We make fire-fighting fittings and sell them through dealers to town and refinery brigades. Crews want a remote-controlled ground monitor: a water cannon fed by two hoses that nobody has to stand beside.

1. Flow 80 L/s at 0.8 MPa. The waterway must hold 1.2 MPa. Throw at least 60 m.
2. The stream changes under pressure, by remote control, from a straight jet to a fog cone of at least 100 degrees.
3. Traverse at least 80 degrees. Elevation covers at least 35 to 65 degrees, and it must be impossible to lower the jet below 25. At least 5 degrees a second on both axes.
4. Control by radio from 100 m and at the unit itself. If power or signal fails, the aim holds and the crew can change it by hand.
5. On-board 24 V supply, good for an hour with every drive running.
6. Stands on four folding legs, tied to a fixed point ahead of it. It must not tip at any aim. Feet within 850 x 850 mm.
7. Folded, it fits a locker 1,000 mm deep, 600 wide and 700 high. Dry mass no more than 40 kg.
8. Two male KYK80 push-on hose couplings to GB 12514.3 (82 mm barb, 77 mm neck). It must run from one hose with the other inlet open.
9. The nozzle comes off a male 3 inch fire hose thread (92 mm, 6 threads an inch), so that dealers can fit others.
10. Outdoor use in spray and grit, storage in unheated lockers: it must drain after use.
11. Dealers replace control units, drives and wearing parts with hand tools, and must not be able to plug a lead in wrongly.
12. 200 a year at a factory cost of 3,500 dollars or less. No single tool above 8,000 dollars. Two fitters assemble it.

## Design

**What the jet does to a light machine**

At 0.8 MPa water leaves at √(2 × 800,000 / 1,000) = 40 m/s, so 80 L/s pushes back with 80 × 40 = 3,200 N. At 30 degrees of elevation, 2,770 N of that is level and 1,600 N presses down. No monitor under 40 kg holds 2,770 N by friction, so the tether takes it: its snap hook breaks at 9 kN, 3.2 times that, and the knotted rope is still to be pull-tested. Rigging usually asks 4 times, and one of the two tethers asked for at the end can pull 3.2 kN, so each hook and knotted rope must hold 4 x 3.2 = 12.8 kN. Knots take up to half of a rope's strength, so the 8 mm polyester must give way to a thicker one.

Tipping depends on where the line of the jet's reaction meets the floor. It should land inside the feet, so that neither weight nor tether is needed to stop a tip.

**Where to put the nozzle**

| Layout | At 80 L/s and 30 degrees | Result |
|---|---|---|
| Tilt joint on the riser's side, nozzle beside the pan axis | 118 mm of joint and 68 of outlet put it 186 off: 2,770 x 0.186 = 515 N·m on the pan drive | Far too much for a small drive |
| Nozzle over the pan axis at the pipe's crown, 428 high | Line lands 428 / tan 30 = 741 mm behind | Tips; rear feet stand at 313 |
| Twin-arm yoke | Balanced, but a second arch and tilt swivel | Works against the cost aim |
| One arch looping over and down to a low tilt axis | No jet torque on either axis; line lands 242 behind | Taken |

The tilt axis is 215 mm above the floor and 130 ahead of the pan axis. The nozzle's line crosses it and lies in the pan axis's plane. Elevation runs from 30 to 70 degrees. A steel stop stands two degrees past each end switch: at 28 degrees the line lands 274 mm behind, still inside the feet; at 25 it would land at 331, outside.

**Waterway: five bends at 80 L/s**

Throw needs pressure at the nozzle, so the main bore is 90 mm (12.6 m/s). A bore of 80 throughout would multiply bend losses by (90/80)⁴ = 1.6. The cores narrow to 86, 80 or 76 toward most machined ends, which need the wall, and the short outlet elbow is 76 throughout. The plain pipe is 102 outside: 1.2 x 45 / 6 = 9 MPa of hoop stress, so casting sets the wall.

The arch is three castings, each with one bend in one plane, so each core lies flat in a two-part mould. Flats on the spigots set their angles for two welds. The jet's largest moment there is 3,200 x 0.289 = 925 N·m; taken all as bending on a weld ring of 102 over 93 it gives 29 MPa. Welding softens A356, so the joint's fatigue limit is still to be worked out and proved on a welded arch.

Swivel parts screw on with an O-ring and set screws, so no race or seal bore is ever welded. In the Y inlet a clapper shuts whichever port has no hose.

**Two swivels that carry thrust, bending and grit**

Water parts a swivel with π/4 x 98.5² x 0.8 = 6.1 kN; momentum adds about 1.3. The jet bends the pan swivel with up to 3,200 x 0.146 = 468 N·m. Two rows of 8 mm steel balls, 42 and 38, stand 50 mm apart.

Steel balls straight on aluminium would dent it. So they run on 3 mm spring-wire rings bedded in the aluminium. The worst ball carries an estimated 740 N, still to be tested. One sleeve drawing, with the worm wheel's teeth cut into it, serves both swivels.

**Drives that hold without power**

A single-start worm with a lead angle of 4.9 degrees should hold the aim without a brake.

| Axis | Needs | Has |
|---|---|---|
| Pan | Ball and seal friction, to be measured under pressure | 3 N·m x 51 x 0.4 = 61 N·m |
| Tilt | Nozzle weight and seal drag, estimated 65 N·m | 61 x 32/28 x 0.97 = 67 N·m, rounded down |
| Pattern sleeve | Estimated 300 N | 500 N |

Tilt puts 67 / 0.0512 = 1.3 kN along its worm, and twice that at the motor's current limit, into one 6001 bearing with a static rating near 2.4 kN. For so small a bearing the usual limit for pure thrust is a quarter of that rating, 0.6 kN, so it is overloaded by the usual rule: a weak spot. Angular-contact bearings of the same 12 x 28 x 8 mm, chosen for 2.6 kN of thrust and set in opposed pairs without end play, must replace the 6001s on both worms, as pan can push with 61 / 0.0512 = 1.2 kN; their life is to be tested.

**Metering by one gap**

An 80 mm baffle faces the barrel's 120 degree cone across 8.4 mm, a ring of about 2,200 mm². The sheet leaves at the cone's angle as fog; the outer sleeve, pushed 30 mm forward, turns it into a jet. The gap stays fixed, so flow hardly changes with the pattern.

**Materials and processes at 200 a year**

The tool limit rules out die casting.

| Pieces | Material | Process and what it asks |
|---|---|---|
| Elbows, Y body, arch, swivel housings, boxes, lids | A356 | Sand cast; 1 to 1.5 degrees of draft, room for core shift |
| Swivel sleeves, nozzle base, barrel, baffle and outer sleeve, motor cans, caps | 6061-T6 | Turned, from tube or bar |
| Base bar, legs | 7075-T6 | Milled |
| Worms, shafts | Stainless 303 | Turned, ground |
| Spur gears | C45 | Hobbed, hardened |
| Spikes, lock bolts | Stainless 420 | Turned, hardened |
| Race rings | 301 spring wire | Coiled, one flank ground |
| Nozzle head | EPDM | Compression moulded, the one closed mould |

Bought: two identical 24 V gearmotors, the actuator, battery pack, balls, bearings, seals, gauge, connectors and knobs.

**Leads**

Both boxes and both motors ride on the pan part, so no slip ring is needed. Only the actuator's lead crosses the tilt joint, as a coil. At the boxes each kind of lead has its own pin count, from 2 to 8.

**Assembly and service**

Weld, pressure-test and coat the arch. Fit legs to base, then the inlet with its sleeve. Screw the housings to the arch, spring in the rings, join the swivels and feed balls through the plug holes. Then worms, motors, nozzle, handle and boxes. Each box slides off its rail after one thumb screw; a worn sleeve unscrews from its elbow.

**Check against the brief**

| Target | Verdict |
|---|---|
| 80 L/s | With 0.8 MPa at the nozzle, fog about 80; jet about 77, missed by 4%. Setting the baffle out 0.4 mm should correct the jet; the loss in the bends comes on top and is to be tested. At about 4 x 0.25 x 0.08 + 0.25 x 0.16 = 0.12 MPa, the last term for the outlet elbow's 76 mm bore, it makes both patterns miss, so the baffle must go out further, by as much as a flow test will show |
| 1.2 MPa; 60 m throw | To be tested |
| Fog 100 degrees | Cone cut at 120; angle and change under pressure to be tested |
| Traverse; elevation; never below 25 degrees | Met: 90; 30 to 70; stop at 28 |
| 5 degrees a second | 7.1 and 6.2 unloaded; under load to be tested |
| Radio at 100 m | To be tested; the transmitter is a separate item |
| Control at the unit | Met: eight-key pad |
| Aim holds; hand aiming | Holding is to be tested; hand tilting is missed. Tilting under pressure asks 65 / (51 x 0.4) = 3.2 N·m, or 133 N at the rim of a 48 mm knob, and the hand drives also turn their gearmotors. Too much for a gloved hand: a 60 mm crank must replace the knob, 3.2 / 0.06 = 53 N plus the gearmotor's drag, which is to be measured on both hand drives. It must clear the keypad and plug on for hand use only, with the power off, or the motor would whirl it past the keys at 60 x 28/32 = 52 rpm. Its final length waits for the measured drag, and its place on the monitor when unplugged is to be worked out |
| One hour on 24 V | 3.6 Ah / 2.8 A = 1.3 h at rated currents; to be tested, also in the cold |
| No tipping; feet | Met: line inside the feet at every aim; 748 x 620 mm over the toes |
| Tied to one fixed point | Missed on smooth ground, where it takes two: see below |
| Locker | Met: 853 x 486 x 622 mm, nozzle ahead at 45 degrees |
| 40 kg | To be tested: estimated 30, nearer 35 with every piece counted |
| Couplings; nozzle thread | Met in the sizes named: 82 mm barb, 77 mm neck; 92 mm, 25.4 / 4.233 = 6 threads an inch. The couplings' other sizes are to be checked against GB 12514.3 |
| One hose | The clapper shuts the open port; its tightness is to be tested |
| Draining | Partly missed: one valve empties the arch's far side and one the inlet, where 15 mm of water would lie without it. The second sits in a boss under the Y body, behind the base bar, as the bar leaves only 17 mm under the elbow. The step between their bores holds back (90 - 86) / 2 = 2 mm, too shallow for frost to do harm. But the baffle's cup, 36 mm deep, faces upward at every aim and can hold 36 x sin 45 = 25 mm at 45 degrees. Eight 5 mm holes must go through its wall at the floor; wherever the baffle stops on its thread, they leave at most 36 x (1 - cos 22.5) = 3 mm |
| Spray and grit | To be tested |
| Dealer service | Boxes met, with one thumb screw each; plugs met, by pin count; changing drives, with their pressed bearings and locked screws, and unscrewing a locked sleeve to be tried with hand tools |
| Cost, tool limit | Not costed: priced parts and tool quotes must be set against the 3,500 and 8,000 dollars. Single arch, shared sleeve, motor and can, and sand patterns serve them. Assembly by two fitters is to be tried |

Other weak spots: tilt torque has 3% in hand over an estimate, so the load must be measured and, unless it proves clearly lower, a stronger gearmotor fitted, with worm bearings to match its thrust. Panned aside on smooth ground, the monitor can skid until the tether lines up. Two tethers, spread 55 to 60 degrees to either side, must stop that, with lines that meet at the pan axis: from the one ring 0.2 m ahead of it, 2,770 x sin 45 x 0.2 = 392 N·m could still spin the base. Under 45 degrees it would still skid at full pan, and a little above that the ropes foul the front legs; at 60 one tether pulls up to 2,770 / sin 120 = 3,200 N. Crews need a second fixed point where the brief names one, so the buyer must agree. The single grip suits one hand, so a second carrier takes the folded rear leg on the other side, 22 by 32 mm, whose sharp edges must still be rounded: its bolt locks it, and 42 mm are free under it for gloved fingers. Half of 35 kg bends it with 172 x 0.2 = 34 N·m, where the jet, straight ahead at 30 degrees, puts up to 1,600 x (242 + 280) / 593 / 2 = 704 N on each rear toe and asks 704 x 0.293 = 206. That hold is 0.49 m lower than the grip, so carrying is to be tried.

**Open points, not yet in the model that follows**

- Release waits for: the buyer's answer on a second fixed point, tethers and their hooks, tilt crank, worm bearings, the tilt gearmotor, the legs' edges, the baffle's setting and drain holes, the weld's fatigue limit, the costing, the couplings' check against GB 12514.3, and the tests named above.

design.py (build123d, millimetres) builds the pieces and their assembly, and ends with product, the parts list, where each made piece names the folder of its shop programs. Its other words: bodies: what moves as one, the first standing still; joins: how the copies of a body hold; joints: a tree, each at 0 in the pose drawn; stops: copies that meet at the end of a range; couples: gears, screws, belts and cables; springs: their two ends; cables: drawn only; order: each copy with the way it comes from, and how far; show: about six seconds of the product at work; in_place: wound, tied or threaded where it sits; yearly: how many are made in a year; spec: the ratings, loads, sizes and flows of such a product; turn: leaves its place by turning; aside: pushed off its place meanwhile; drives: what moves each axis; tools: tool points with their payload. Part 1 of 5:

FILE: design.py
"""Remote-controlled portable fire monitor: 80 L/s at 0.8 MPa, 24 V, two inlets, four folding legs."""

import math
from types import SimpleNamespace

from build123d import *


# ---------------------------------------------------------------- axes and pose
PAN, PAN_TRAVEL = -16, 90
TILT, TILT_LOW, TILT_HIGH = 45, 30, 70
STROKE = 30  # pattern sleeve, from fog to jet
PAN_MOUTH_Z, PAN_CLOCK = 240, -5  # lower face of the pan housing, and its turn on the riser
TILT_X, TILT_Z, TILT_MOUTH_Y = -130, 215, 68
TILT_WORM_RISE = 19  # the tilt worm points up at the knob between the boxes

# ---------------------------------------------------------------- general
LEAD_IN = 0.5
PLAY = 0.1  # on the diameter of pilots and spigots
DRAFT, BLEND = 1.5, 3  # of the sand castings
COARSE = {3: 0.5, 4: 0.7, 5: 0.8, 6: 1, 8: 1.25, 10: 1.5, 12: 1.75}
CLEAR = {3: 3.4, 4: 4.5, 5: 5.5, 6: 6.6, 8: 9, 10: 11}
SINK = {4: 9.1, 5: 11.3}  # for ISO 10642 heads
SEAL_CORD, SEAL_DEPTH, SEAL_W = 3.55, 2.8, 4.3  # ISO 3601 O-rings and their grooves
SMALL_CORD, SMALL_DEPTH, SMALL_W = 2.65, 2.1, 3.6
WASHER_T, WASHER_GAP = 3, 2.5  # flat rubber seals, free and squeezed
UP, DOWN, PLUS_X, MINUS_X, PLUS_Y, MINUS_Y = (0, 0, 1), (0, 0, -1), (1, 0, 0), (-1, 0, 0), (0, 1, 0), (0, -1, 0)

# ---------------------------------------------------------------- base and legs
BASE_Z, BASE_T, BASE_W, ARM_R, BASE_FILLET = 56, 18, 56, 17, 6
BASE_TOP = BASE_Z + BASE_T
FRONT_PIVOT, REAR_PIVOT = (-165, 57), (180, 99)
FRONT_SPLAY, REAR_SPLAY, ARM_SPLAY = 67, 63, 67  # from the bar's axis
REAR_STOW = 15  # folded, the rear legs lock this far from the bar's axis, so that the monitor stands
PIVOT_D, PIVOT_THREAD, PIVOT_HEAD_D, PIVOT_HEAD_H, PIVOT_L, PIVOT_SLOT = 12, 10, 22, 4, 39, 2
LEG_L, LEG_W, LEG_Z0, LEG_Z1 = 293, 22, 42, 74
FORK_W, FORK_BACK, FORK_END, FORK_TAPER, FORK_TOP, FORK_FLOOR, FORK_PLAY, FORK_CORNER = 34, 17, 34, 10, 82, 30, 0.1, 7
TOE_D, TOE_Z0, TOE_Z1, TOE_FILLET, HEEL_R = 28, 33, 80, 7.5, 5
STRIP_X0, STRIP_X1, STRIP_W, STRIP_T, GROOVE_W, GROOVE_DEPTH = 66, 260, 10, 0.5, 12, 2
FLUTE_X0, FLUTE_X1, FLUTE_W, FLUTE_DEPTH, FLUTE_Z = 92, 264, 12, 4, 58
LOCK_D, LOCK_Z, LOCK_TIP, LOCK_L, LOCK_TRAVEL, LOCK_FLOOR = 10, 65, 11, 45, 19, 92
TONGUE_L, TONGUE_FILLET, LOCK_HOLE_D = 12.5, 20, 10.4  # the base reaches into each fork and takes its bolt, spread and folded
LOCK_PIN_X, LOCK_PIN_D, LOCK_PIN_L, LOCK_SLOT_W = 50, 4, 40, 4.6
SPRING_D, SPRING_WIRE, SPRING_COILS, SPRING_FREE = 9, 0.9, 13, 44
SPRING_L = LOCK_FLOOR - LOCK_TIP - LOCK_L
SPIKE_AF, SPIKE_HEX, SPIKE_THREAD, SPIKE_STUD = 22, 17, 10, 18
ANCHOR_X, ANCHOR_REACH, ANCHOR_T, ANCHOR_OD, ANCHOR_ID, ANCHOR_TAIL, ANCHOR_TURN = -166, 34, 4.76, 42, 30, 22, 190
FOOT_X0, FOOT_X1, FOOT_W, FOOT_TOP = -37, 48, 56, 106
FOOT_SCREWS = [(x, y) for x in (-24, 35) for y in (-16, 16)]

# ---------------------------------------------------------------- waterway
PIPE_D, PIPE_BORE = 102, 90
INLET_Z, INLET_BEND = 142, 72
BELL_D = 120
COLLAR_D, COLLAR_X0, COLLAR_X1 = 124, 124, 162
Y_THREAD, TAIL_THREAD, RISER_THREAD, JOINT_PITCH = 106, 94, 99, 1.5  # screwed pipe joints
JOINT_L, JOINT_THREAD_L, JOINT_RELIEF, JOINT_STEP, JOINT_SEAL_Z = 24, 11, 3, 4, 20.2  # the pilot is JOINT_STEP under the thread
JOINT_SCREW, JOINT_SCREW_L, JOINT_SCREW_Z, JOINT_SLOT_DEPTH = 5, 12, 5, 3
TAIL_SCREWS, RISER_SCREW = (160, 200), 180  # where the joints' set screws stand round the pan axis
TAIL_BORE, END_BORE, Y_STEM_BORE, FLARE_L = 76, 80, 86, 35  # the cores narrow under the spigots: one that shifts by 1.5 still leaves 3 mm of wall
RISER_CORE_FLAT, Y_STEM_X = 41, COLLAR_X1 - JOINT_L  # the flat thickens the wall under the rail's screws
Y_RING_D, Y_RING_X, Y_TAPER_X = 112, 170, 205
Y_FORK_X, Y_ANGLE, BRANCH_D, BRANCH_BORE, BRANCH_L = 157, 25, 92, 80, 114
Y_WEB_H, Y_WEB_X = 44, 271
GAUGE_X, GAUGE_BOSS_D, GAUGE_BOSS_H, GAUGE_THREAD, GAUGE_PITCH = 214, 26, 62, 13.16, 1.337  # G1/4
PAD_L, PAD_W, PAD_AT, PAD_H = 34, 16, 78, 3
SEAT_L = 93  # where the couplings' noses end, along the branches
CLAPPER_T, CLAPPER_H, KNUCKLE_D, FACING_T, CLAPPER_PIN_D, CLAPPER_PIN_L = 4, 70, 13, 1, 8, 100
HINGE_BUSH_D, HINGE_BUSH_L, TOP_BUSH_L, HINGE_PLAY = 10, 22, 7, 0.5  # the clapper swings between two bushes, clear of the cast floor and roof
HINGE_THREAD, HINGE_PITCH, HINGE_PLUG_L = 12, 1.5, 10
KEEPER_D, KEEPER_T = 54, 1.21  # the plates that hold the clapper's facings
HINGE_L = SEAT_L - CLAPPER_T / 2 - FACING_T
HINGE_X, CLAPPER_ARM = Y_FORK_X + HINGE_L / math.cos(math.radians(Y_ANGLE)), HINGE_L * math.tan(math.radians(Y_ANGLE))
HINGE_BOSS_D, HINGE_BOSS_TOP, DIMPLE_D, DIMPLE_DEPTH = 20, 51, 8, 1.2
HINGE_BOSS_LOW, CHAMBER_H = CLAPPER_H / 2 + HINGE_BUSH_L + HINGE_PLUG_L, 38.5
SUMP_X, SUMP_BOSS_D, SUMP_BOSS_LOW = 174, 18, 57  # the inlet's drain valve hangs behind the collar and the base bar
BARB_D, BARB_L, NECK_D, INLET_BORE, COUPLING_END = 82, 23, 77, 68, 190  # KYK80 push-on male coupling, GB 12514.3
COUPLING_THREAD, COUPLING_PITCH, NOSE_D, NOSE_BORE, PORT_L = 72, 2, 68, 60, 20
STOP_RING_D, STOP_RING_L = 83, 12
SPANNER_D, SPANNER_DEPTH = 5, 3  # holes for a pin spanner in couplings and barrel
RELEASE_D, RELEASE_L, RELEASE_FLANGE_D, RELEASE_FLANGE_T, RELEASE_TRAVEL = BARB_D, 29, 108, 5, 12
ARCH_Z, RISER_BEND, RISER_END = 428, 80, 146
RETURN_BEND = 100
SPIGOT_D, SPIGOT_L, SPIGOT_FLAT, SPIGOT_CORNER = 93, 8, 1.5, 10  # on both ends of the return bend; the flats set the angles for welding
ELBOW_SCREWS, ELBOW_GAP = (-90, 90), JOINT_PITCH / 2  # the tilt housing's set screws, from the elbow's inner side; it stands half a turn back from home
OUTLET_D, OUTLET_BEND = 94, 58
NH_D, NH_PITCH, NH_L = 92, 4.233, 26  # 3 inch fire hose thread (NH), 6 threads an inch
RETURN_SPAN = math.hypot(TILT_X, ARCH_Z - TILT_Z)
RETURN_LEAN = math.degrees(math.atan2(-TILT_X, ARCH_Z - TILT_Z))

# ---------------------------------------------------------------- swivels, measured from the housing's mouth
HOUSING_D, HOUSING_L, BAND_D, BAND_Z = 124, 108, 128, 85  # below its band, the shell widens to BAND_D again round the outer race
TILT_HOUSING_L = 118  # longer by the room for its drain valve
OUTER_D, INNER_D, STEP_Z, SLEEVE_L, SLEEVE_BORE = 109, 99, 55, 83, 80
TAIL_D, TAIL_L = 116, TILT_MOUTH_Y - OUTLET_BEND
BALL_D, LAND_GAP = 8, 0.5
FLANK_R, CONTACT_ANGLE, RACE_PLAY, LIP_R = 4.5, 45, 0.04, 0.4  # four-point races, in beds with rounded lips; the hard coat takes up half the play
RACE_WIRE, FLANK_DEPTH, RING_PRELOAD = 3, 0.5, 10  # the race rings; each is sprung onto its bed by RING_PRELOAD degrees
RING_GAP, RING_LEAD_IN = 0.5, 0.8  # a sleeve's rings all but close; a housing's end at the plug, and lead the balls in
RACES = [(OUTER_D / 2, 17, 42), (INNER_D / 2, 67, 38)]  # radius, height, balls
DUST_SEAL_Z, MAIN_SEAL_Z, WAIST_Z = 3, 77, 27
SEAL_RAMP, SEAL_RAMP_L = 1, 2.75  # the 20 degree lead-in for an O-ring, ISO 3601
GUTTER_Z, GUTTER_DEPTH = 6, 1.2  # a gutter in the sleeve leads from the outer race to the weep holes
WEEP_D, WEEP_Z, PAN_WEEPS = 4, 7, (60, 180, 300)  # just above the dust seal, so that the upright swivel runs dry on any slope
LOW_ANGLE, WAIST_WEEP_Z = 180 + TILT_WORM_RISE, 29  # the level swivel weeps at its underside, on both sides of the outer race
DRAIN_THREAD, DRAIN_PITCH, DRAIN_STUD, DRAIN_Z = 9.73, 0.907, 8, 90  # G1/8, at the waterway's lowest point beyond the arch
MODULE, TEETH, FACE_W, RIM_R, WORM_Z, WORM_X, BACKLASH = 2, 51, 11, 53.65, 48, 63, 0.1
WORM_PITCH_D, WORM_Z0, WORM_Z1, WORM_CUT, WORM_HUB_D, WORM_PIN_Z = 23.6, -22, 36, 40, 17, 29
HELIX = math.degrees(math.asin(MODULE / WORM_PITCH_D))
WORM_LEAD = math.pi * MODULE / math.cos(math.radians(HELIX))
WHEEL_R = MODULE * TEETH / 2 / math.cos(math.radians(HELIX))
WORM_R, WORM_ROOT = WORM_PITCH_D / 2 + MODULE, WORM_PITCH_D / 2 - 1.4 * MODULE
TUBE_D, TUBE_HALF, CAP_PCD = 51, 56, 38
SNOUT_D, SNOUT_L, SNOUT_R, SNOUT_THREAD, SNOUT_THREAD_L = 38, 40, 150, 30, 6  # the short front end of the tilt worm's tube
SHAFT_D, BEARING_D, BEARING_W = 12, 28, 8  # 6001-2RS
BOSS_W, BOSS_Z0, BOSS_Z1, BOSS_R = 22, 6, 78, 70.5
PEG_D, PEG_SHORT, PEG_RELIEF, STRAP_W, STRAP_T, STRAP_SCREW_Z = 12, 0.5, 0.2, 16, 4, 53  # the plug that closes both ball holes
STOP_Z, STOP_ANGLE, STOP_CLEAR = 33, 90, 21  # the stop screw stands STOP_CLEAR from a key's middle when the switch trips, 2 degrees before they meet
STOP_KEY, STOP_KEY_FLOOR, STOP_THREAD, STOP_HEAD_D, DOG_D, DOG_R = (10, 8, 25), 44.5, 10, 16, 8, 49.75
MAGNET_D, MAGNET_H, SWITCH_LEAD = 6, 4, 6  # a switch trips SWITCH_LEAD degrees before its magnet, and is set by its depth
SWITCH_ANGLES = (STOP_ANGLE + 25, STOP_ANGLE + 65)
PAN_KEYS = (0, PAN_TRAVEL + 2 * STOP_CLEAR)
TILT_KEYS = (PAN_KEYS[1], PAN_KEYS[1] + TILT_HIGH - TILT_LOW + 2 * STOP_CLEAR)
SLEEVE_TURNS = [STOP_ANGLE - STOP_CLEAR - PAN_TRAVEL / 2 - PAN, STOP_ANGLE - TILT_KEYS[0] - STOP_CLEAR - (TILT_HIGH - TILT)]
SLEEVE_SCREWS = [angle - PAN - PAN_CLOCK - SLEEVE_TURNS[0] for angle in TAIL_SCREWS]
PAN_MAGNETS, TILT_MAGNETS = ([key + side * (STOP_CLEAR - SWITCH_LEAD) + switch - STOP_ANGLE for key, side, switch in zip(keys, (1, -1), SWITCH_ANGLES)] for keys in (PAN_KEYS, TILT_KEYS))

# ---------------------------------------------------------------- drives, measured along the worm from its middle
CAP_D, WHEEL_CAP_L, CAP_FLOOR = 48, 34, 6
WHEEL_SPIGOT_L, CAP_SPIGOT_L = (TUBE_HALF - abs(end) - BEARING_W - 0.1 for end in (WORM_Z0, WORM_Z1))
LIP_SEAL_D, LIP_SEAL_W, LIP_SEAL_DEPTH = 22, 7, 7.3  # DIN 3760 shaft seal, 12 x 22 x 7
DRIVE_SQ, DRIVE_CORNER, DRIVE_SCREW, DRIVE_BORE, PILOT_D, PILOT_L = 60, 4, 24, 46, 50, 4
CAN_CORD, CAN_STEP_D, CAN_STEP_L = 2, 55.2, 1.5  # an O-ring round each pilot
BLOCK_L, PLATE_SQ, PLATE_T, CAN_D, CAN_L, CAN_FLANGE, CAN_END = 56, 66, 14, 54, 118, 10, 6
MOTOR_D, MOTOR_GEAR_L, MOTOR_CAN_L, MOTOR_BOSS_D, MOTOR_BOSS_H, MOTOR_PCD = 36, 39.5, 57, 22, 2.5, 28
MOTOR_SHAFT_D, MOTOR_SHAFT_L, MOTOR_FLAT_L = 8, 20, 15
PAN_MOTOR_Z = TUBE_HALF + BLOCK_L + PLATE_T - PILOT_L
JAW_D, JAW_Z, JAW_L, TANG_W, TANG_L, JAW_SCREW_Z = 20, 86, 33, 6, 10, 22
WHEEL_Z, WHEEL_D, WHEEL_T, WHEEL_HUB_D, WHEEL_HUB_L, WHEEL_LOBES = -92, 86, 14, 30, 13, 12
WHEEL_DISH_D, WHEEL_DISH_DEPTH, WHEEL_BOSS_D = 70, 2, 24
HUB_GRIP, SHAFT_FLAT = 20, 1  # depth of the shafts in the knobs, and of their flats
GEAR_MODULE, MOTOR_TEETH, SHAFT_TEETH, GEAR_W, GEAR_HUB_D, CASE_L, GEAR_CLEAR, GEAR_WEB = 1.5, 28, 32, 8, 24, 28, 1.2, 4
CASE_CHAMFER = 3  # clears the housing's rim
GEAR_CENTRES = GEAR_MODULE * (MOTOR_TEETH + SHAFT_TEETH) / 2
GEAR_Z = TUBE_HALF + CASE_L - 0.5  # rear face of both gears
MOTOR_GEAR_HUB, SHAFT_GEAR_HUB, GEAR_SCREW_Z, KEY_W, KEY_L, KEY_DEPTH = 9, 13, -12.5, 4, 16, 2.5
STUB_Z, STUB_SHOULDER_D, STUB_BEARING_D, STUB_BEARING_W, STUB_POCKET = -20, 14.5, 21, 5, 4  # a 6801-2RS takes the teeth's thrust off the motor's shaft
DOWEL_D, DOWEL_L, DOWEL_AT = 3, 10, (17, 25)
KEY_Z = GEAR_Z - (GEAR_W + SHAFT_GEAR_HUB) / 2
GUIDE_D, GUIDE_BORE, GUIDE_END = 18, 13, 346
BUSH_D, BUSH_L, GUIDE_CORD, GUIDE_GROOVE = 14, 10, 1.25, 1.8
GUIDE_Z = TUBE_HALF + CASE_L + PLATE_T
KNOB_Z, KNOB_D, KNOB_T, KNOB_HUB_D, KNOB_HUB_L = 347, 48, 16, 20, 15

# ---------------------------------------------------------------- handle
POST_W, POST_Y, POST_T, POST_Z, GRIP_Z = 40, 53, 20, 484, 546
LUG_W, LUG_T, LUG_TOP, LUG_SCREW_X, LUG_SCREW_Z = 38, 20, 505, 11, 494
GRIP_D, GRIP_L, GRIP_PILOT_D, GRIP_PILOT_L, COVES, COVE_FIRST, COVE_PITCH, COVE_W, COVE_R = 40, 122, 20, 3, 4, 26, 25, 14, 7.5

# ---------------------------------------------------------------- boxes: x across, y up, z from the back to the face
BOX_X, BOX_Z, BOX_YS = 84, 432, (50, 182)
BOX_W, BOX_H, BOX_R, BOX_DEPTH, LID_DEPTH, GASKET_GAP, FOIL_T, FOIL_EDGE = 110, 165, 7, 62, 24.5, 1, 0.5, 3
BOX_WALL, BOX_FLOOR, LID_FLOOR, BOX_DRAFT, CORNER_BOSS_R = 4, 5, 4, 1, 7
GASKET_T, LID_PAD_D, LID_SCREW_Z = 1.5, 8, 33  # the lids seat on four pads, and their screws go in from the boxes' backs
LID_SCREWS = [(x * (BOX_W / 2 - 8.5), y * (BOX_H / 2 - 8.5)) for x in (-1, 1) for y in (-1, 1)]
BOARD_W, BOARD_H, BOARD_T, BOARD_Z, BOARD_BOSS_D = 84, 130, 1.6, 13, 10
BOARD_SCREWS = [(x * 37, y * 60) for x in (-1, 1) for y in (-1, 1)]
BOARD_PLUGS = {"battery": (-24, -50), "tilt motor": (0, -50), "pan switches": (22, -50), "pan motor": (33, -32), "tilt switches": (33, -10), "actuator": (33, 12), "keypad": (-34, -14), "display": (-34, 30), "aerial": (10, 56)}
LID_Z = BOX_DEPTH + GASKET_GAP
FACE_Z = LID_Z + LID_DEPTH
SOCKET_SEAT = 1.2  # spot faces lie this far inside the rim's outline
PANEL_T, PANEL_HOLE, SPOT_D, BACK_SPOT_D, BACK_SPOT_L = 2, 16.2, 23, 21, 4  # for GX16 sockets
BATTERY_SOCKETS = [((-BOX_W / 2 + SOCKET_SEAT, y, 22), MINUS_X) for y in (8, -45)]
CONTROL_SOCKETS = [((x, -BOX_H / 2 + SOCKET_SEAT, 46), MINUS_Y) for x in (-26, 0, 26)] + [((BOX_W / 2 - SOCKET_SEAT, y, 42), PLUS_X) for y in (-45, -18, 9)]
AERIAL_AT, AERIAL_D, AERIAL_L, AERIAL_STUD = (2, BOX_H / 2 - SOCKET_SEAT, 46), 15, 109, 9
BUTTON_AT, BUTTON_D = (-31, 50), 19
WINDOW_Y, WINDOW_W, WINDOW_H, WINDOW_R, TAIL_SLOT_Y = 52, 36, 16, 2.1, -60
PACK_X, PACK_SIZE, PACK_R, FOAM_T = 19, (55, 108, 68), 13, 8
CRADLE_T, CRADLE_LAYERS, CRADLE_HORN, CRADLE_SQUEEZE = 20, 2, 12, 1.5
ARM_X, ARM_W, ARM_H, ARM_Z = 62, 36, 46, 418
ARM_CHEEK = 8  # on the underside of the control box's arm, toward which its screws slant
SLIDE_W, SLIDE_T, SLIDE_Y0, SLIDE_Y1, DOVE_W, DOVE_DEPTH, DOVE_ANGLE, DOVE_END, DOVE_PLAY = 50, 16, -42, 76, 32, 8, 60, 54, 0.02
DOVE_LIFT, DOVE_FLARE, DOVE_FLARE_L = 0.8, 1.5, 25
SLIDE_SCREWS, RAIL_SCREWS, THUMB_Y = (-25, 35), (ARM_Z - BOX_Z - 12, ARM_Z - BOX_Z + 12), 57

# ---------------------------------------------------------------- nozzle: z along the jet from the tilt axis, x up
NOZZLE_Z, NOZZLE_RING_D, NOZZLE_RING_Z, NOZZLE_D, NOZZLE_END = 86, 108, 100, 112, 278
NOTCHES, NOTCH_W, NOTCH_DEPTH, NOTCH_L, BARREL_SCREW_Z = 6, 6, 3.5, 11, 230
NH_Z, NOZZLE_BORE, NOZZLE_FLARE_Z = 92, 80, 156
NUT_D, CORD_W, CORD_Z, CORD_GROOVE, CORD_SWEEP, CORD_SLOT_L, CORD_SLOT_DEPTH = 102, 4, 108, 4.15, 350, 30, 7  # the swivel nut turns on a cord in the base
SPIDER_Z, SPIDER_L, SPIDER_D, SPIDER_BORE, SPIDER_HUB_D, VANES, VANE_T, VANE_R = 170, 30, 96, 88, 26, 6, 3, 4.2
BARREL_D, BARREL_BORE, BARREL_END, BARREL_SEAL_Z = 112, 86, 436, 414
BARREL_SPIGOT_D, BARREL_THREAD, BARREL_PITCH, BARREL_SHOULDER = 104, 100, 2, 236
BARREL_NOSE_L, NOSE_SEAL_Z, BARREL_THREAD_END, BARREL_SCREW_L = 10, 204, 227, 8  # the barrel seals on its nose, so that thread and set screw stay dry
MOUTH_BORE, MOUTH_Z0, MOUTH_Z1, MOUTH_BLEND, MOUTH_R = 72, 304, 322, 10, BARREL_D / 2 - 1
HOLLOW_D, HOLLOW_Z0, HOLLOW_Z1, SHELL_BORE_Z = 86, 370, 404, 326  # a waist lightens the barrel between the lands that guide the sleeve
TRACK_Z, TRACK_W, TRACK_DEPTH, BARREL_PLAY, SKIRT_PLAY = 306, 7, 3, 0.2, 2  # the sleeve's guide screw runs in a waist of the barrel
SKIRT_D0, SKIRT_D1, SKIRT_Z, SKIRT_KINK, SKIRT_END, SHELL_D, HEAD_Z, HEAD_SEAT_D, FOG_ANGLE = 118, 125, 246, 272, 297, 134, 350, 126, 120
HEAD_D, HEAD_REAR_D, HEAD_COLLAR_D, HEAD_END, HEAD_BAND_Z, FLUTE_FLOOR_D, RIBS, RIB_W, RIB_BLEND, RIB_ROOT = 174, 168, 142, 443, 414, 152, 12, 17, 5, 3
FOG_TEETH, FOG_TOOTH_R, FOG_TOOTH_D, FOG_TOOTH_H = 30, 78, 8, 11
BAFFLE_D, BAFFLE_Z, BAFFLE_HUB_Z, BAFFLE_FLOOR, CUP_BORE, CUP_END = 80, 437, 428, 444, 72, 480
STEM_D, STEM_Z0, STEM_Z1, STEM_TAIL_D, STEM_PITCH, STEM_THREAD_Z = 16, 157, 456, 12, 1.5, 408
RAM_Y, RAM_TUBE_D, RAM_Z0, RAM_Z1, RAM_Z2, RAM_MOTOR, RAM_MOTOR_D, RAM_MOTOR_END = -86, 30, 154, 180, 292, (36, -78), 38, 272
RAM_SCREW_Z, RAM_SCREW_ANGLE, RAM_COVER_SCREW = 187, -55, (13, -25)  # the cover's screw: radius and angle about the motor
RAM_COVER_Z, RAM_COLLAR_L, RAM_CAP_L, RAM_SEAM = 170, 16, 7, 0.5  # the seams of the gear cover, the motor's collar and the end caps
BOOT_D, BOOT_L, BOOT_RIBS, BOOT_PITCH = 8, 16, 4, 3  # the lead's strain relief
ROD_D, RAM_TAIL_D, HAND_SHAFT_D, HAND_KNOB_Z, HAND_KNOB_D = 16, 20, 8, 76, 44
ROD_LUG_Z, ROD_LUG_L, BRACKET_L, SADDLE_T, EYE_R, WING_W = 304, 28, 26, 9, 17, 18
EYE_FLAT_Y = RAM_Y - EYE_R + 1
LUG_WING, BRACKET_WING = 24, 28  # angle of the wing screws from the actuator's side
LUG_SCREWS, BRACKET_SCREWS = (4, (-6, 6)), (5, (0,))  # the screws of one wing: thread, and places from its middle

# ---------------------------------------------------------------- bought parts
SOCKET_HEADS = {3: (5.5, 2.5), 4: (7, 3), 5: (8.5, 4), 6: (10, 5), 8: (13, 6), 10: (16, 8)}  # ISO 4762: head, key
GX_THREAD, GX_FLANGE_D, GX_FLANGE_T, GX_REAR, GX_CUPS, GX_FRONT, GX_BORE = 16, 19, 2.5, 7.5, 12, 11.5, 13.2
GX_NUT_AF, GX_NUT_T, GX_RING_D, GX_RING_Z, GX_PLUG_L = 18, 2, 19, 4.5, 40
GX_PIN_D, GX_PIN_L, GX_PIN_R = 1.5, 7, 3.8
GX_PINS = {"Charger": 3, "Battery": 2, "Tilt motor": 5, "Pan switch": 7, "Pan motor": 4, "Tilt switch": 8, "Actuator": 6}  # each plug fits only its own socket
GLAND_THREAD, GLAND_AF, GLAND_RISE, GLAND_REACH = 12, 15, 12, 24
SWITCH_D, SWITCH_L, SWITCH_AF, SWITCH_R = 8, 25, 13, OUTER_D / 2 + 0.1
GAUGE_D, GAUGE_DEPTH, GAUGE_NECK, GAUGE_STUD, GAUGE_SWEEP = 49, 27.5, 8, 11, 270
DIAL_Z = GAUGE_NECK + GAUGE_DEPTH - 5
HOOK_L, HOOK_WIRE, HOOK_WIDE, HOOK_EYE, GATE_L, HOOK_HEADING, HOOK_DROOP = 80, 8, 40, 12, 24, 237, 38
GATE_NUT_AF, GATE_NUT_L = 11, 15
KEY_RISE, ARROWS_Y, ARROW_REACH, ARROW_R, OVAL_KEY, SQUARE_KEY = 0.6, -14, 20, 12, (32, 24), (30, -52)
BUTTON_HEAD_D, BUTTON_CAP_D, BUTTON_TRAVEL, BUTTON_THREAD_L, BUTTON_DEPTH = 22, 14.5, 2.5, 16, 30
DISPLAY_SIZE, PACK_PLUG_SIZE = (46, 26, 7), (10, 5, 22)
LEAD_D, WIRE_D, ROPE_D = 5.5, 2, 8


# ---------------------------------------------------------------- helpers
def polar(r, angle, z=0):
    return Vector(r * math.cos(math.radians(angle)), r * math.sin(math.radians(angle)), z)


def outline(points, plane=Plane.XY):
    """A face through points (u, v); (u, v, radius) is reached by an arc, anticlockwise if the radius is positive."""
    edges = []
    for a, b in zip(points, points[1:] + points[:1]):
        p, q = Vector(*a[:2]), Vector(*b[:2])
        if len(b) == 3:
            sag = abs(b[2]) - math.sqrt(max(b[2] ** 2 - (q - p).length ** 2 / 4, 0))
            edges.append(Edge.make_three_point_arc(p, (p + q) / 2 + (q - p).normalized().cross(Vector(UP)) * math.copysign(sag, b[2]), q))
        elif (q - p).length > 1e-6:
            edges.append(Edge.make_line(p, q))
    return Face(Wire(edges)).moved(plane.location)


def half(outer, inner=None):
    """The half section of a round piece from its outer and inner contours, both (radius, z) with z rising."""
    inner = inner or [(0, outer[0][1]), (0, outer[-1][1])]
    back = [(*p[:2], *(-radius for radius in q[2:])) for p, q in zip(inner[::-1], [()] + inner[:0:-1])]
    return outline(outer + back, Plane.XZ)


def plain(d, z0, z1, low=LEAD_IN, high=LEAD_IN):
    """A straight contour with a chamfer at each end; negative chamfers suit a bore."""
    return [(d / 2 - low, z0), (d / 2, z0 + abs(low)), (d / 2, z1 - abs(high)), (d / 2 - high, z1)]


def band(r0, r1, z, width):
    """The section of a groove centred on z."""
    return outline([(r0, z - width / 2), (r1, z - width / 2), (r1, z + width / 2), (r0, z + width / 2)], Plane.XZ)


def disc(d, at, normal=UP):
    return Face(Wire.make_circle(d / 2, Plane(at, z_dir=normal)))


def centreline(start, corner, end, radius):
    """Two runs at a right angle, and the bend between them."""
    start, corner, end = Vector(start), Vector(corner), Vector(end)
    back, on = (start - corner).normalized() * radius, (end - corner).normalized() * radius
    return Wire([Edge.make_line(start, corner + back), Edge.make_tangent_arc(corner + back, -back, corner + on), Edge.make_line(corner + on, end)])


def pipe_section(line, distance, d):
    """A disc square to a centreline, `distance` along it."""
    share, across = distance / line.length, (line % 0).cross(line % 1)
    return Face(Wire.make_circle(d / 2, Plane(line @ share, x_dir=(line % share).cross(across), z_dir=line % share)))


def pipe(line, d):
    return Solid.sweep(pipe_section(line, 0, d), line)


def necked_core(line, first, last):
    """The core of a bend: END_BORE for the lengths `first` and `last` at its ends, flaring to PIPE_BORE between them."""
    end = line.length
    stations = [(0, END_BORE), (first, END_BORE), (first + FLARE_L, PIPE_BORE), (end - last - FLARE_L, PIPE_BORE), (end - last, END_BORE), (end, END_BORE)]
    with BuildPart() as core:
        for (a, d0), (b, d1) in zip(stations, stations[1:]):
            sections = [pipe_section(line, a, d0), pipe_section(line, b, d1)]
            sweep(sections if d0 != d1 else sections[0], line.trim(a / end, b / end), multisection=d0 != d1)
    return core.part


def hollow_edges(part, where=lambda p: True):
    """The edges at which two faces meet in a hollow corner, chosen by their middle points."""
    found, rims = [], [(face, set(face.edges())) for face in part.faces()]
    for edge in (e for e in part.edges() if where(e @ 0.5)):
        normals = [face.normal_at(edge @ 0.5) for face, rim in rims if edge in rim]
        if len(normals) == 2 and normals[0].get_angle(normals[1]) > 5 and part.solid().is_inside(edge @ 0.5 + (normals[0] - normals[1]).normalized() * 0.1):
            found.append(edge)
    return found


def hole(at, into, d, depth, blind=False, flat=False, seat=None, sink=0, ream=False):
    """A drilled hole, `depth` at its full diameter; seat: (diameter, depth) of a counterbore; sink: diameter of a countersink."""
    return SimpleNamespace(at=Vector(at), into=Vector(into), d=d, depth=depth, blind=blind, flat=flat, seat=seat, sink=sink, ream=ream, thread=0, pitch=0)


def tapped(at, into, d, length, blind=True, pitch=None, seat=None, depth=None, flat=False):
    """A thread `length` long; a blind one is drilled 2.5 pitches deeper."""
    pitch = pitch or COARSE[d]
    spec = hole(at, into, d, depth or length + 2.5 * pitch * blind, blind, flat, seat)
    spec.thread, spec.pitch = length, pitch
    return spec


def drill(holes):
    """Takes the holes out of the part that is being built."""
    for h in holes:
        r, core = h.d / 2, (h.d - h.pitch) / 2
        mouth = [(h.seat[0] / 2, -2), (h.seat[0] / 2, h.seat[1]), (r, h.seat[1])] if h.seat else [(h.sink / 2, -1), (h.sink / 2, 0), (r, h.sink / 2 - r)] if h.sink else [(r, -1)]
        shank = [(r, h.thread), (core, h.thread)] if 0 < h.thread < h.depth else []
        last = core if shank else r
        point = last / math.tan(math.radians(59)) if h.blind and not h.flat else 0
        section = outline([(0, mouth[0][1]), *mouth, *shank, (last, h.depth), (0, h.depth + point)], Plane.XZ)
        revolve(section.moved(Plane(h.at, z_dir=h.into).location), Axis(h.at, h.into), mode=Mode.SUBTRACT)


def tooth_outline(module, teeth, backlash, helix=0, turn=0, z=0, shift=0, rim=None):
    """An involute wheel's outline (20 degrees), a tooth on +X; `shift` moves its roots and flanks outward, and `rim` is the blank's radius."""
    pitch = module * teeth / 2 / math.cos(math.radians(helix))
    pressure = math.atan(math.tan(math.radians(20)) / math.cos(math.radians(helix)))
    base, root, tip = pitch * math.cos(pressure), pitch - 1.25 * module + shift, rim or pitch + module
    involute = lambda a: math.tan(a) - a
    flank = lambda r: math.degrees(math.pi / 2 / teeth + (shift * math.tan(pressure) - backlash / 2) / pitch + involute(pressure) - involute(math.acos(min(base / r, 1))))
    edges = []
    for k in range(teeth):
        mid, after = turn + k * 360 / teeth, turn + (k + 1) * 360 / teeth
        rise, fall = ([polar(r, mid + side * flank(r), z) for r in (root, (root + tip) / 2, tip)] for side in (-1, 1))
        edges += [Edge.make_three_point_arc(*rise), Edge.make_line(rise[2], fall[2]), Edge.make_three_point_arc(*fall[::-1]), Edge.make_line(fall[0], polar(root, after - flank(root), z))]
    return Face(Wire(edges))


# ---------------------------------------------------------------- base and legs
PIVOTS = [(FRONT_PIVOT[0], s * FRONT_PIVOT[1], s * (180 - FRONT_SPLAY)) for s in (-1, 1)] + [(REAR_PIVOT[0], s * REAR_PIVOT[1], s * REAR_SPLAY) for s in (-1, 1)]
BASE_PIVOT_HOLES = [hole((x, y, BASE_TOP), DOWN, PIVOT_D, BASE_T, sink=PIVOT_D + 1, ream=True) for x, y, _ in PIVOTS]
BASE_FOOT_HOLES = [hole((x, y, BASE_Z), UP, CLEAR[8], BASE_T, flat=True) for x, y in FOOT_SCREWS]
STOWED = [0, 0, REAR_STOW - 180, 180 - REAR_STOW]
BASE_LOCK_HOLES = [hole(Vector(x, y) + polar(reach, angle, LOCK_Z), polar(-1, angle), LOCK_HOLE_D, reach - LOCK_TIP + 0.5, blind=True)
                   for (x, y, spread), stowed in zip(PIVOTS, STOWED) for angle, reach in ((spread, ARM_R + TONGUE_L), (stowed, ARM_R + 1))]
BASE_ANCHOR_HOLES = [tapped((ANCHOR_X, 0, BASE_TOP), DOWN, 8, BASE_T, blind=False)]


def base_outline():
    rear_root = (REAR_PIVOT[0] - REAR_PIVOT[1] / math.tan(math.radians(ARM_SPLAY)), 0)
    with BuildSketch() as plan:
        with Locations(((FRONT_PIVOT[0] + rear_root[0]) / 2, 0)):
            Rectangle(rear_root[0] - FRONT_PIVOT[0], BASE_W)
        with Locations((FRONT_PIVOT[0], 0)):
            SlotCenterToCenter(2 * FRONT_PIVOT[1], 2 * ARM_R, rotation=90)
        for x, y, _ in PIVOTS[2:]:
            SlotCenterPoint(((x + rear_root[0]) / 2, y / 2), (x, y), 2 * ARM_R)
        fillet([v for v in plan.vertices() if abs(v.Y) < BASE_W / 2 + 0.01], BASE_FILLET)
        for x, y, angle in PIVOTS:
            SlotCenterPoint(Vector(x, y) + polar(TONGUE_L / 2, angle), (x, y), 2 * ARM_R)
        fillet([v for v in plan.vertices() for x, y, _ in PIVOTS if 0.001 < math.dist((v.X, v.Y), (x, y)) - ARM_R < 1], TONGUE_FILLET)
    return plan.sketch


def make_base_bar():
    with BuildPart() as bar:
        extrude(base_outline().moved(Pos(0, 0, BASE_Z)), BASE_T)
        drill(BASE_PIVOT_HOLES + BASE_FOOT_HOLES + BASE_LOCK_HOLES + BASE_ANCHOR_HOLES)
    return bar.part


LEG_PIVOT_HOLES = [hole((0, 0, FORK_TOP), DOWN, PIVOT_D, FORK_TOP - BASE_TOP + 4, seat=(PIVOT_HEAD_D + 0.5, PIVOT_HEAD_H + 0.1), ream=True)]
LEG_LOW_HOLES = [tapped((0, 0, LEG_Z0), UP, PIVOT_THREAD, BASE_Z - LEG_Z0, blind=False), tapped((LEG_L, 0, TOE_Z0), UP, SPIKE_THREAD, SPIKE_STUD + 3)]
LEG_LOCK_HOLES = [hole((FORK_FLOOR, 0, LOCK_Z), PLUS_X, LOCK_D + 0.1, LOCK_FLOOR - FORK_FLOOR, blind=True)]


def leg_outline():
    side = [(-FORK_BACK, FORK_W / 2 - FORK_CORNER), (FORK_CORNER - FORK_BACK, FORK_W / 2), (FORK_END, FORK_W / 2), (FORK_END + FORK_TAPER, LEG_W / 2), (LEG_L, LEG_W / 2)]
    with BuildSketch() as plan:
        Polygon(*[(x, -y) for x, y in side], *side[::-1], align=None)
        with Locations((LEG_L, 0)):
            Circle(TOE_D / 2)
        fillet([v for v in plan.vertices() if abs(abs(v.Y) - LEG_W / 2) < 0.01], TOE_FILLET)
    return plan.sketch


def slot_outline(x0, x1, width, plane=Plane.XY, y=0):
    with BuildSketch(plane) as slot:
        with Locations(((x0 + x1) / 2, y)):
            SlotOverall(x1 - x0, width)
    return slot.sketch


RAMP_END, HEEL_X = FORK_END + FORK_TOP - LEG_Z1, LEG_L - TOE_D / 2


def leg_sides():
    """What is cut away above and below the leg, seen from the side."""
    end = LEG_L + TOE_D
    above = [(FORK_END, FORK_TOP), (RAMP_END, LEG_Z1), (end, LEG_Z1), (end, FORK_TOP)]
    below = [(-FORK_W, TOE_Z0), (HEEL_X, TOE_Z0), (HEEL_X, LEG_Z0 - HEEL_R), (HEEL_X - HEEL_R, LEG_Z0, HEEL_R), (-FORK_W, LEG_Z0)]
    return outline(above, Plane.XZ), outline(below, Plane.XZ)


def make_leg():
    with BuildPart() as leg:
        extrude(leg_outline().moved(Pos(0, 0, TOE_Z0)), FORK_TOP - TOE_Z0)
        for side in leg_sides():
            extrude(side, FORK_W, both=True, mode=Mode.SUBTRACT)
        extrude(disc(TOE_D, (LEG_L, 0, LEG_Z1)), TOE_Z1 - LEG_Z1)  # the toe's round boss
        chamfer(leg.edges().filter_by_position(Axis.Z, TOE_Z1, TOE_Z1).filter_by(GeomType.CIRCLE), LEAD_IN)
        with Locations((FORK_FLOOR, 0, BASE_Z + BASE_T / 2)):  # the fork that straddles the base
            Box(2 * FORK_W, 2 * FORK_W, BASE_T + 2 * FORK_PLAY, align=(Align.MAX, Align.CENTER, Align.CENTER), mode=Mode.SUBTRACT)
        extrude(slot_outline(STRIP_X0, STRIP_X1, GROOVE_W, Plane.XY.offset(LEG_Z1)), -GROOVE_DEPTH, mode=Mode.SUBTRACT)
        for side in (-1, 1):
            extrude(slot_outline(FLUTE_X0, FLUTE_X1, FLUTE_W, Plane.XZ.offset(side * LEG_W / 2), FLUTE_Z), FLUTE_DEPTH, both=True, mode=Mode.SUBTRACT)
        extrude(slot_outline(LOCK_PIN_X - LOCK_PIN_D / 2, LOCK_PIN_X + LOCK_TRAVEL + LOCK_PIN_D / 2, LOCK_SLOT_W, Plane.XZ, LOCK_Z), FORK_W, both=True, mode=Mode.SUBTRACT)
        drill(LEG_PIVOT_HOLES + LEG_LOW_HOLES + LEG_LOCK_HOLES)
    return leg.part


def make_leg_strip():
    with BuildPart() as strip:
        extrude(slot_outline(STRIP_X0 + 1, STRIP_X1 - 1, STRIP_W), STRIP_T)
    return strip.part


PIVOT_SHOULDER = BASE_Z - FORK_PLAY - FORK_TOP
PIVOT_OUTER = [(PIVOT_THREAD / 2 - 1, -PIVOT_L), (PIVOT_THREAD / 2, 1 - PIVOT_L), (PIVOT_THREAD / 2, PIVOT_SHOULDER), *plain(PIVOT_D - 0.05, PIVOT_SHOULDER, -PIVOT_HEAD_H, 0.3, 0)[:3], *plain(PIVOT_HEAD_D, -PIVOT_HEAD_H, 0, 0.3)]
PIVOT_RELIEF = (PIVOT_THREAD / 2 - 1.1, PIVOT_SHOULDER - 1.5, 3)  # floor radius, middle, width


def slotted_screw(outer, relief):
    """A turned screw whose head's top is z = 0."""
    with BuildPart() as screw:
        revolve(half(outer), Axis.Z)
        revolve(band(relief[0], PIVOT_HEAD_D, *relief[1:]), Axis.Z, mode=Mode.SUBTRACT)
        Box(2 * PIVOT_HEAD_D, PIVOT_SLOT, 2 * PIVOT_SLOT, mode=Mode.SUBTRACT)
    return screw.part


def make_pivot_screw():
    return slotted_screw(PIVOT_OUTER, PIVOT_RELIEF)


LOCK_OUTER = plain(LOCK_D - 0.05, 0, LOCK_L, 1)
LOCK_HOLES = [hole((0, LOCK_D / 2, LOCK_PIN_X - LOCK_TIP), MINUS_Y, LOCK_PIN_D, LOCK_D)]


def make_lock_bolt():
    with BuildPart() as bolt:
        revolve(half(LOCK_OUTER), Axis.Z)
        drill(LOCK_HOLES)
    return bolt.part


def make_lock_spring():
    with BuildPart() as spring:
        revolve(band(SPRING_D / 2 - SPRING_WIRE, SPRING_D / 2, SPRING_L / 2, SPRING_L), Axis.Z)
    return spring.part


SPIKE_CORNER = SPIKE_AF / math.sqrt(3) + 0.1
SPIKE_OUTER = [(0.8, 0), (SPIKE_AF / 2 - 2, TOE_Z0 - SPIKE_HEX - 3), (SPIKE_CORNER, TOE_Z0 - SPIKE_HEX), (SPIKE_CORNER, TOE_Z0), *plain(SPIKE_THREAD, TOE_Z0, TOE_Z0 + SPIKE_STUD, 0, 1)[1:]]
SPIKE_RELIEF = (SPIKE_THREAD / 2 - 1.1, TOE_Z0 + 1.5, 3)


def make_spike():
    with BuildPart() as spike:
        with BuildSketch():
            RegularPolygon(SPIKE_AF / 2, 6, major_radius=False)
        extrude(amount=TOE_Z0 + SPIKE_STUD)
        revolve(half(SPIKE_OUTER), Axis.Z, mode=Mode.INTERSECT)
        revolve(band(SPIKE_RELIEF[0], SPIKE_AF, *SPIKE_RELIEF[1:]), Axis.Z, mode=Mode.SUBTRACT)
    return spike.part

def make_anchor_plate():
    lean = math.degrees(math.asin((ANCHOR_OD - ANCHOR_TAIL) / 2 / ANCHOR_REACH))
    tail, ring = polar(ANCHOR_TAIL / 2, 90 + lean), polar(ANCHOR_OD / 2, 90 + lean) + Vector(ANCHOR_REACH, 0)
    with BuildPart() as plate:
        extrude(outline([(tail.X, tail.Y), (tail.X, -tail.Y, ANCHOR_TAIL / 2), (ring.X, -ring.Y), (ANCHOR_REACH + ANCHOR_OD / 2, 0, ANCHOR_OD / 2), (ring.X, ring.Y, ANCHOR_OD / 2)]), ANCHOR_T, dir=UP)
        Hole(CLEAR[8] / 2)
        with Locations((ANCHOR_REACH, 0)):
            Hole(ANCHOR_ID / 2)
    return plate.part


# ---------------------------------------------------------------- inlet elbow, Y body and couplings
def along(section, origin, axis):
    """A half section about Z, set on another axis."""
    return section.moved(Plane(origin, z_dir=axis).location)


def trim(contour, origin, axis):
    """Turns away all that lies outside and beyond an end's contour (radius, z), z rising toward the end."""
    (r, z0), z1 = contour[0], contour[-1][1]
    revolve(along(outline(contour + [(0, z1), (0, z1 + 9), (r, z1 + 9)], Plane.XZ), origin, axis), Axis(origin, axis), mode=Mode.SUBTRACT)


# A screwed joint seals on its pilot, at any angle. It is run home on locking compound and turned back until its set screws drop into their slots.
# z = 0 is the socket's mouth and the spigot's shoulder; d is the thread.
def joint_socket(d, depth):
    pilot, step = (d - JOINT_STEP) / 2, JOINT_THREAD_L + JOINT_RELIEF
    return [(d / 2, 0), (d / 2, step), (pilot + SEAL_RAMP, step), (pilot, step + SEAL_RAMP_L), (pilot, depth)]


def joint_relief(d):
    return d / 2 + 0.3, JOINT_THREAD_L + JOINT_RELIEF / 2, JOINT_RELIEF


def joint_spigot(d, rim):
    return [(rim / 2 + 2, 0), *plain(d, 0, JOINT_THREAD_L + 0.5, 0, 1)[1:], *plain(d - JOINT_STEP - PLAY, JOINT_THREAD_L + 0.5, JOINT_L, 0)[1:]]


def joint_grooves(d):
    """The spigot's thread relief and O-ring groove."""
    return [(d / 2 - 1.1, 1.25, 2.5), ((d - JOINT_STEP) / 2 - SMALL_DEPTH, JOINT_SEAL_Z, SMALL_W)]


def joint_slot(d, at, way, out):
    width, floor = JOINT_SCREW + 0.05, Vector(at) + Vector(out) * (d / 2 - JOINT_SLOT_DEPTH)
    return slot_outline(JOINT_SCREW_Z - width / 2 - 0.2, JOINT_SCREW_Z + width / 2 + JOINT_PITCH + 0.2, width, Plane(floor, x_dir=way, z_dir=out))


def joint_holes(d, rim, at, way, outs):
    return [tapped(Vector(at) + Vector(way) * JOINT_SCREW_Z + Vector(out) * rim / 2, -Vector(out), JOINT_SCREW, (rim - d) / 2 + 1, blind=False) for out in outs]


def cut_socket(d, at, way, depth=JOINT_L + 0.5):
    for section in (half(joint_socket(d, depth)), band(0, *joint_relief(d))):
        revolve(along(section, at, way), Axis(at, way), mode=Mode.SUBTRACT)


def cut_spigot(d, rim, at, way, outs):
    trim(joint_spigot(d, rim), at, way)
    for floor, z, width in joint_grooves(d):
        revolve(along(band(floor, d, z, width), at, way), Axis(at, way), mode=Mode.SUBTRACT)
    for out in outs:
        extrude(joint_slot(d, at, way, out), 2 * JOINT_SLOT_DEPTH, mode=Mode.SUBTRACT)


INLET_AXIS = Axis((0, 0, INLET_Z), PLUS_X)
INLET_TOP = PAN_MOUTH_Z - TAIL_L
INLET_KNEE = INLET_Z + INLET_BEND
COLLAR_SOCKET = (Y_THREAD, (COLLAR_X1, 0, INLET_Z), MINUS_X)
INLET_SPIGOT = (TAIL_THREAD, BELL_D, (0, 0, INLET_TOP), UP, [polar(1, angle) for angle in TAIL_SCREWS])
FOOT_HOLES = [tapped((x, y, BASE_TOP), UP, 8, 17) for x, y in FOOT_SCREWS]
COLLAR_HOLES = joint_holes(Y_THREAD, COLLAR_D, *COLLAR_SOCKET[1:], [DOWN])


def inlet_casting(stock=0):
    """The solid outside of the inlet elbow, with `stock` on the faces that are machined."""
    top, spigot = INLET_TOP + stock, TAIL_THREAD / 2 + 3
    collar = [(PIPE_D / 2, INLET_BEND), (PIPE_D / 2, COLLAR_X0 - 2), (COLLAR_D / 2 - 3, COLLAR_X0), (COLLAR_D / 2, COLLAR_X0 + 3, 3), (COLLAR_D / 2, COLLAR_X1 + stock)]
    bell = [(PIPE_D / 2, INLET_KNEE), (BELL_D / 2, INLET_KNEE + 7), (BELL_D / 2, top), (spigot, top + 3), (spigot, top + JOINT_L)]
    with BuildPart() as body:
        revolve(disc(PIPE_D, (0, 0, INLET_KNEE)), Axis((INLET_BEND, 0, INLET_KNEE), MINUS_Y), 90)
        revolve(along(half(collar), INLET_AXIS.position, PLUS_X), INLET_AXIS)
        revolve(half(bell), Axis.Z)
        with BuildSketch(Plane.XZ):
            with Locations((FOOT_X0, FOOT_TOP)):
                Rectangle(FOOT_X1 - FOOT_X0, FOOT_TOP - BASE_TOP + max(stock, 1), align=(Align.MIN, Align.MAX))
        extrude(amount=FOOT_W / 2, both=True, taper=DRAFT)
        with BuildSketch(Plane.XZ):  # web between foot and bend
            Polygon((FOOT_X0 + 8, FOOT_TOP - 4), (INLET_BEND / 3, FOOT_TOP - 4), (-FOOT_W / 4, INLET_Z + 6), align=None)
        extrude(amount=FOOT_W / 6, both=True, taper=DRAFT)
        fillet(hollow_edges(body.part), BLEND + 1)
    return body.part


def inlet_core(beyond=1):
    with BuildPart() as core:
        revolve(disc(PIPE_BORE, (0, 0, INLET_KNEE)), Axis((INLET_BEND, 0, INLET_KNEE), MINUS_Y), 90)
        extrude(disc(PIPE_BORE, (INLET_BEND, 0, INLET_Z), PLUS_X), COLLAR_X1 - INLET_BEND + beyond)
        revolve(half([(PIPE_BORE / 2, INLET_KNEE), (TAIL_BORE / 2, INLET_TOP), (TAIL_BORE / 2, INLET_TOP + JOINT_L + beyond)]), Axis.Z)
    return core.part


def make_inlet_elbow():
    with BuildPart() as elbow:
        add(inlet_casting())
        add(inlet_core(), mode=Mode.SUBTRACT)
        split(bisect_by=Plane.XY.offset(BASE_TOP))
        cut_socket(*COLLAR_SOCKET)
        cut_spigot(*INLET_SPIGOT)
        drill(FOOT_HOLES + COLLAR_HOLES)
    return elbow.part


BRANCHES = [polar(1, side * Y_ANGLE) for side in (-1, 1)]
FORK = Vector(Y_FORK_X, 0, 0)
Y_SPIGOT = (Y_THREAD, Y_RING_D, (COLLAR_X1, 0, 0), MINUS_X, [DOWN])
PORT_INNER = [(COUPLING_THREAD / 2, BRANCH_L - PORT_L - 8), (COUPLING_THREAD / 2, BRANCH_L - SMALL_W), *plain(COUPLING_THREAD + 2 * SMALL_DEPTH, BRANCH_L - SMALL_W, BRANCH_L, 0, -LEAD_IN)[1:]]
GAUGE_HOLES = [tapped((GAUGE_X, 0, GAUGE_BOSS_H), DOWN, GAUGE_THREAD, 15, blind=False, pitch=GAUGE_PITCH, depth=GAUGE_BOSS_H - CHAMBER_H + 4)]
HINGE_HOLES = [hole((HINGE_X, 0, -HINGE_BOSS_LOW), UP, HINGE_BUSH_D, HINGE_BOSS_LOW - CHAMBER_H + 1, ream=True),
               hole((HINGE_X, 0, CHAMBER_H), UP, HINGE_BUSH_D, CLAPPER_H / 2 + HINGE_PLAY + TOP_BUSH_L - CHAMBER_H, blind=True),
               tapped((HINGE_X, 0, -HINGE_BOSS_LOW), UP, HINGE_THREAD, HINGE_PLUG_L + 2 * HINGE_PITCH, pitch=HINGE_PITCH)]
SUMP_HOLES = [tapped((SUMP_X, 0, -SUMP_BOSS_LOW), UP, DRAIN_THREAD, DRAIN_STUD + 1, blind=False, pitch=DRAIN_PITCH, depth=SUMP_BOSS_LOW - Y_STEM_BORE / 2 + 3)]


def web_outline(reach, tip):
    """The flat between the two branches, in plan."""
    corner = FORK + BRANCHES[1] * reach
    return outline([(Y_FORK_X + 22, 0), (corner.X, -corner.Y), (tip, -10), (tip, 10), (corner.X, corner.Y)])


def y_casting(stock=0):
    stem = [(Y_RING_D / 2, Y_STEM_X - stock), (Y_RING_D / 2, Y_RING_X - 3), (PIPE_D / 2, Y_RING_X + 1), (Y_WEB_H - 4, Y_TAPER_X + 12)]
    with BuildPart() as body:
        for way in BRANCHES:
            extrude(disc(BRANCH_D, FORK + way * (3 + way.Y), way), BRANCH_L - 3 - way.Y + stock)
            side = way.cross(Vector(UP)) * math.copysign(1, -way.Y)
            with BuildSketch(Plane(FORK + way * PAD_AT + side * (BRANCH_D / 2 + PAD_H), x_dir=way, z_dir=side)):
                SlotOverall(PAD_L, PAD_W)
            extrude(amount=-2 * PAD_H, taper=-10)
        revolve(along(half(stem), (0, 0, 0), PLUS_X), Axis.X)
        extrude(web_outline(BRANCH_L - 10, Y_WEB_X), Y_WEB_H, dir=UP, both=True, taper=DRAFT)
        foot = GAUGE_BOSS_D / 2 + 0.5 + 2 * BLEND
        gauge_boss = [(foot, CHAMBER_H), (foot, Y_WEB_H - 0.5), (foot - 2 * BLEND, Y_WEB_H + 2 * BLEND - 0.5, -2 * BLEND), (GAUGE_BOSS_D / 2, GAUGE_BOSS_H + stock)]
        revolve(half(gauge_boss).moved(Pos(GAUGE_X, 0)), Axis((GAUGE_X, 0, 0), UP))
        with Locations((HINGE_X, 0, 0)):
            Cone(HINGE_BOSS_D / 2 + 2, HINGE_BOSS_D / 2, HINGE_BOSS_TOP, align=(Align.CENTER, Align.CENTER, Align.MIN))
            Cone(HINGE_BOSS_D / 2, HINGE_BOSS_D / 2 + 2, HINGE_BOSS_LOW, align=(Align.CENTER, Align.CENTER, Align.MAX))
        fillet([e for e in hollow_edges(body.part, lambda p: p.X > HINGE_X - HINGE_BOSS_D) if e.geom_type == GeomType.CIRCLE], BLEND)
        fillet(hollow_edges(body.part, lambda p: abs(p.Y) > Y_RING_D / 2 + 5), BLEND - 0.5)
        with Locations((SUMP_X, 0, 0)):  # boss for the drain valve
            Cone(SUMP_BOSS_D / 2, SUMP_BOSS_D / 2 + 1.5, SUMP_BOSS_LOW + stock, align=(Align.CENTER, Align.CENTER, Align.MAX))
        with Locations((HINGE_X, 0, HINGE_BOSS_TOP)):
            Cone(DIMPLE_D / 4, DIMPLE_D / 2, DIMPLE_DEPTH, align=(Align.CENTER, Align.CENTER, Align.MAX), mode=Mode.SUBTRACT)
    return body.part


def y_core(beyond=1):
    stem = [(Y_STEM_BORE / 2, Y_STEM_X - beyond), (Y_STEM_BORE / 2, Y_RING_X), (CHAMBER_H - 4, Y_TAPER_X + 10)]
    with BuildPart() as core:
        for way in BRANCHES:
            branch = [(BRANCH_BORE / 2, 3 + way.Y), (BRANCH_BORE / 2, SEAT_L + 1), (NOSE_D / 2 - 1, SEAT_L + 3), (NOSE_D / 2 - 1, BRANCH_L + beyond)]
            revolve(along(half(branch), FORK, way), Axis(FORK, way))
        revolve(along(half(stem), (0, 0, 0), PLUS_X), Axis.X)
        extrude(web_outline(SEAT_L + 1.5, HINGE_X), CHAMBER_H, dir=UP, both=True, taper=DRAFT)  # room for the clapper's swing
        with Locations((HINGE_X, 0, 0)):
            Cylinder(KNUCKLE_D / 2 + 2, 2 * CHAMBER_H)
    return core.part


def make_y_body():
    with BuildPart() as body:
        add(y_casting())
        add(y_core(), mode=Mode.SUBTRACT)
        cut_spigot(*Y_SPIGOT)
        for way in BRANCHES:
            revolve(along(half(PORT_INNER), FORK, way), Axis(FORK, way), mode=Mode.SUBTRACT)
        drill(GAUGE_HOLES + HINGE_HOLES + SUMP_HOLES)
    return body.part


def clapper_section():
    with BuildSketch() as section:
        Circle(KNUCKLE_D / 2)
        Rectangle(CLAPPER_ARM + CLAPPER_H / 2, CLAPPER_T, align=(Align.MAX, Align.CENTER))
        Circle(CLAPPER_PIN_D / 2 + 0.2, mode=Mode.SUBTRACT)
    return section.sketch


def clapper_outline():
    r = CLAPPER_H / 2
    return outline([(KNUCKLE_D, -r), (KNUCKLE_D, r), (-CLAPPER_ARM, r), (-CLAPPER_ARM - r, 0, r), (-CLAPPER_ARM, -r, r)], Plane.XZ)


CLAPPER_HOLES = [hole((-CLAPPER_ARM, CLAPPER_T / 2, 0), MINUS_Y, CLEAR[5], CLAPPER_T)]


def make_clapper():
    with BuildPart() as clapper:
        extrude(clapper_section(), CLAPPER_H / 2, both=True)
        extrude(clapper_outline(), KNUCKLE_D, both=True, mode=Mode.INTERSECT)
        drill(CLAPPER_HOLES)
    return clapper.part


def flat_ring(d, bore, thickness):
    with BuildPart() as ring:
        with BuildSketch():
            Circle(d / 2)
            Circle(bore / 2, mode=Mode.SUBTRACT)
        extrude(amount=thickness)
    return ring.part


def make_clapper_facing():
    return flat_ring(NOSE_D + 1, 5, FACING_T)


def make_facing_plate():
    return flat_ring(KEEPER_D, CLEAR[5], KEEPER_T)


NECK_Z, BARB_Z = BRANCH_L + STOP_RING_L, COUPLING_END - BARB_L
COUPLING_OUTER = [*plain(NOSE_D, SEAT_L, SEAT_L + 4, high=0)[:3], (COUPLING_THREAD / 2, SEAT_L + 6), (COUPLING_THREAD / 2, NECK_Z), *plain(NECK_D, NECK_Z, BARB_Z, high=0)[:3], *plain(BARB_D, BARB_Z, COUPLING_END, 0.3, 1.5)]
COUPLING_INNER = [*plain(NOSE_BORE, SEAT_L, NECK_Z, -LEAD_IN, 0)[:3], *plain(INLET_BORE, NECK_Z + 15, COUPLING_END, 0, -1)[1:]]
COUPLING_HOLES = [hole((side * NECK_D / 2, 0, NECK_Z + SPANNER_D), (-side, 0, 0), SPANNER_D, SPANNER_DEPTH, blind=True) for side in (-1, 1)]
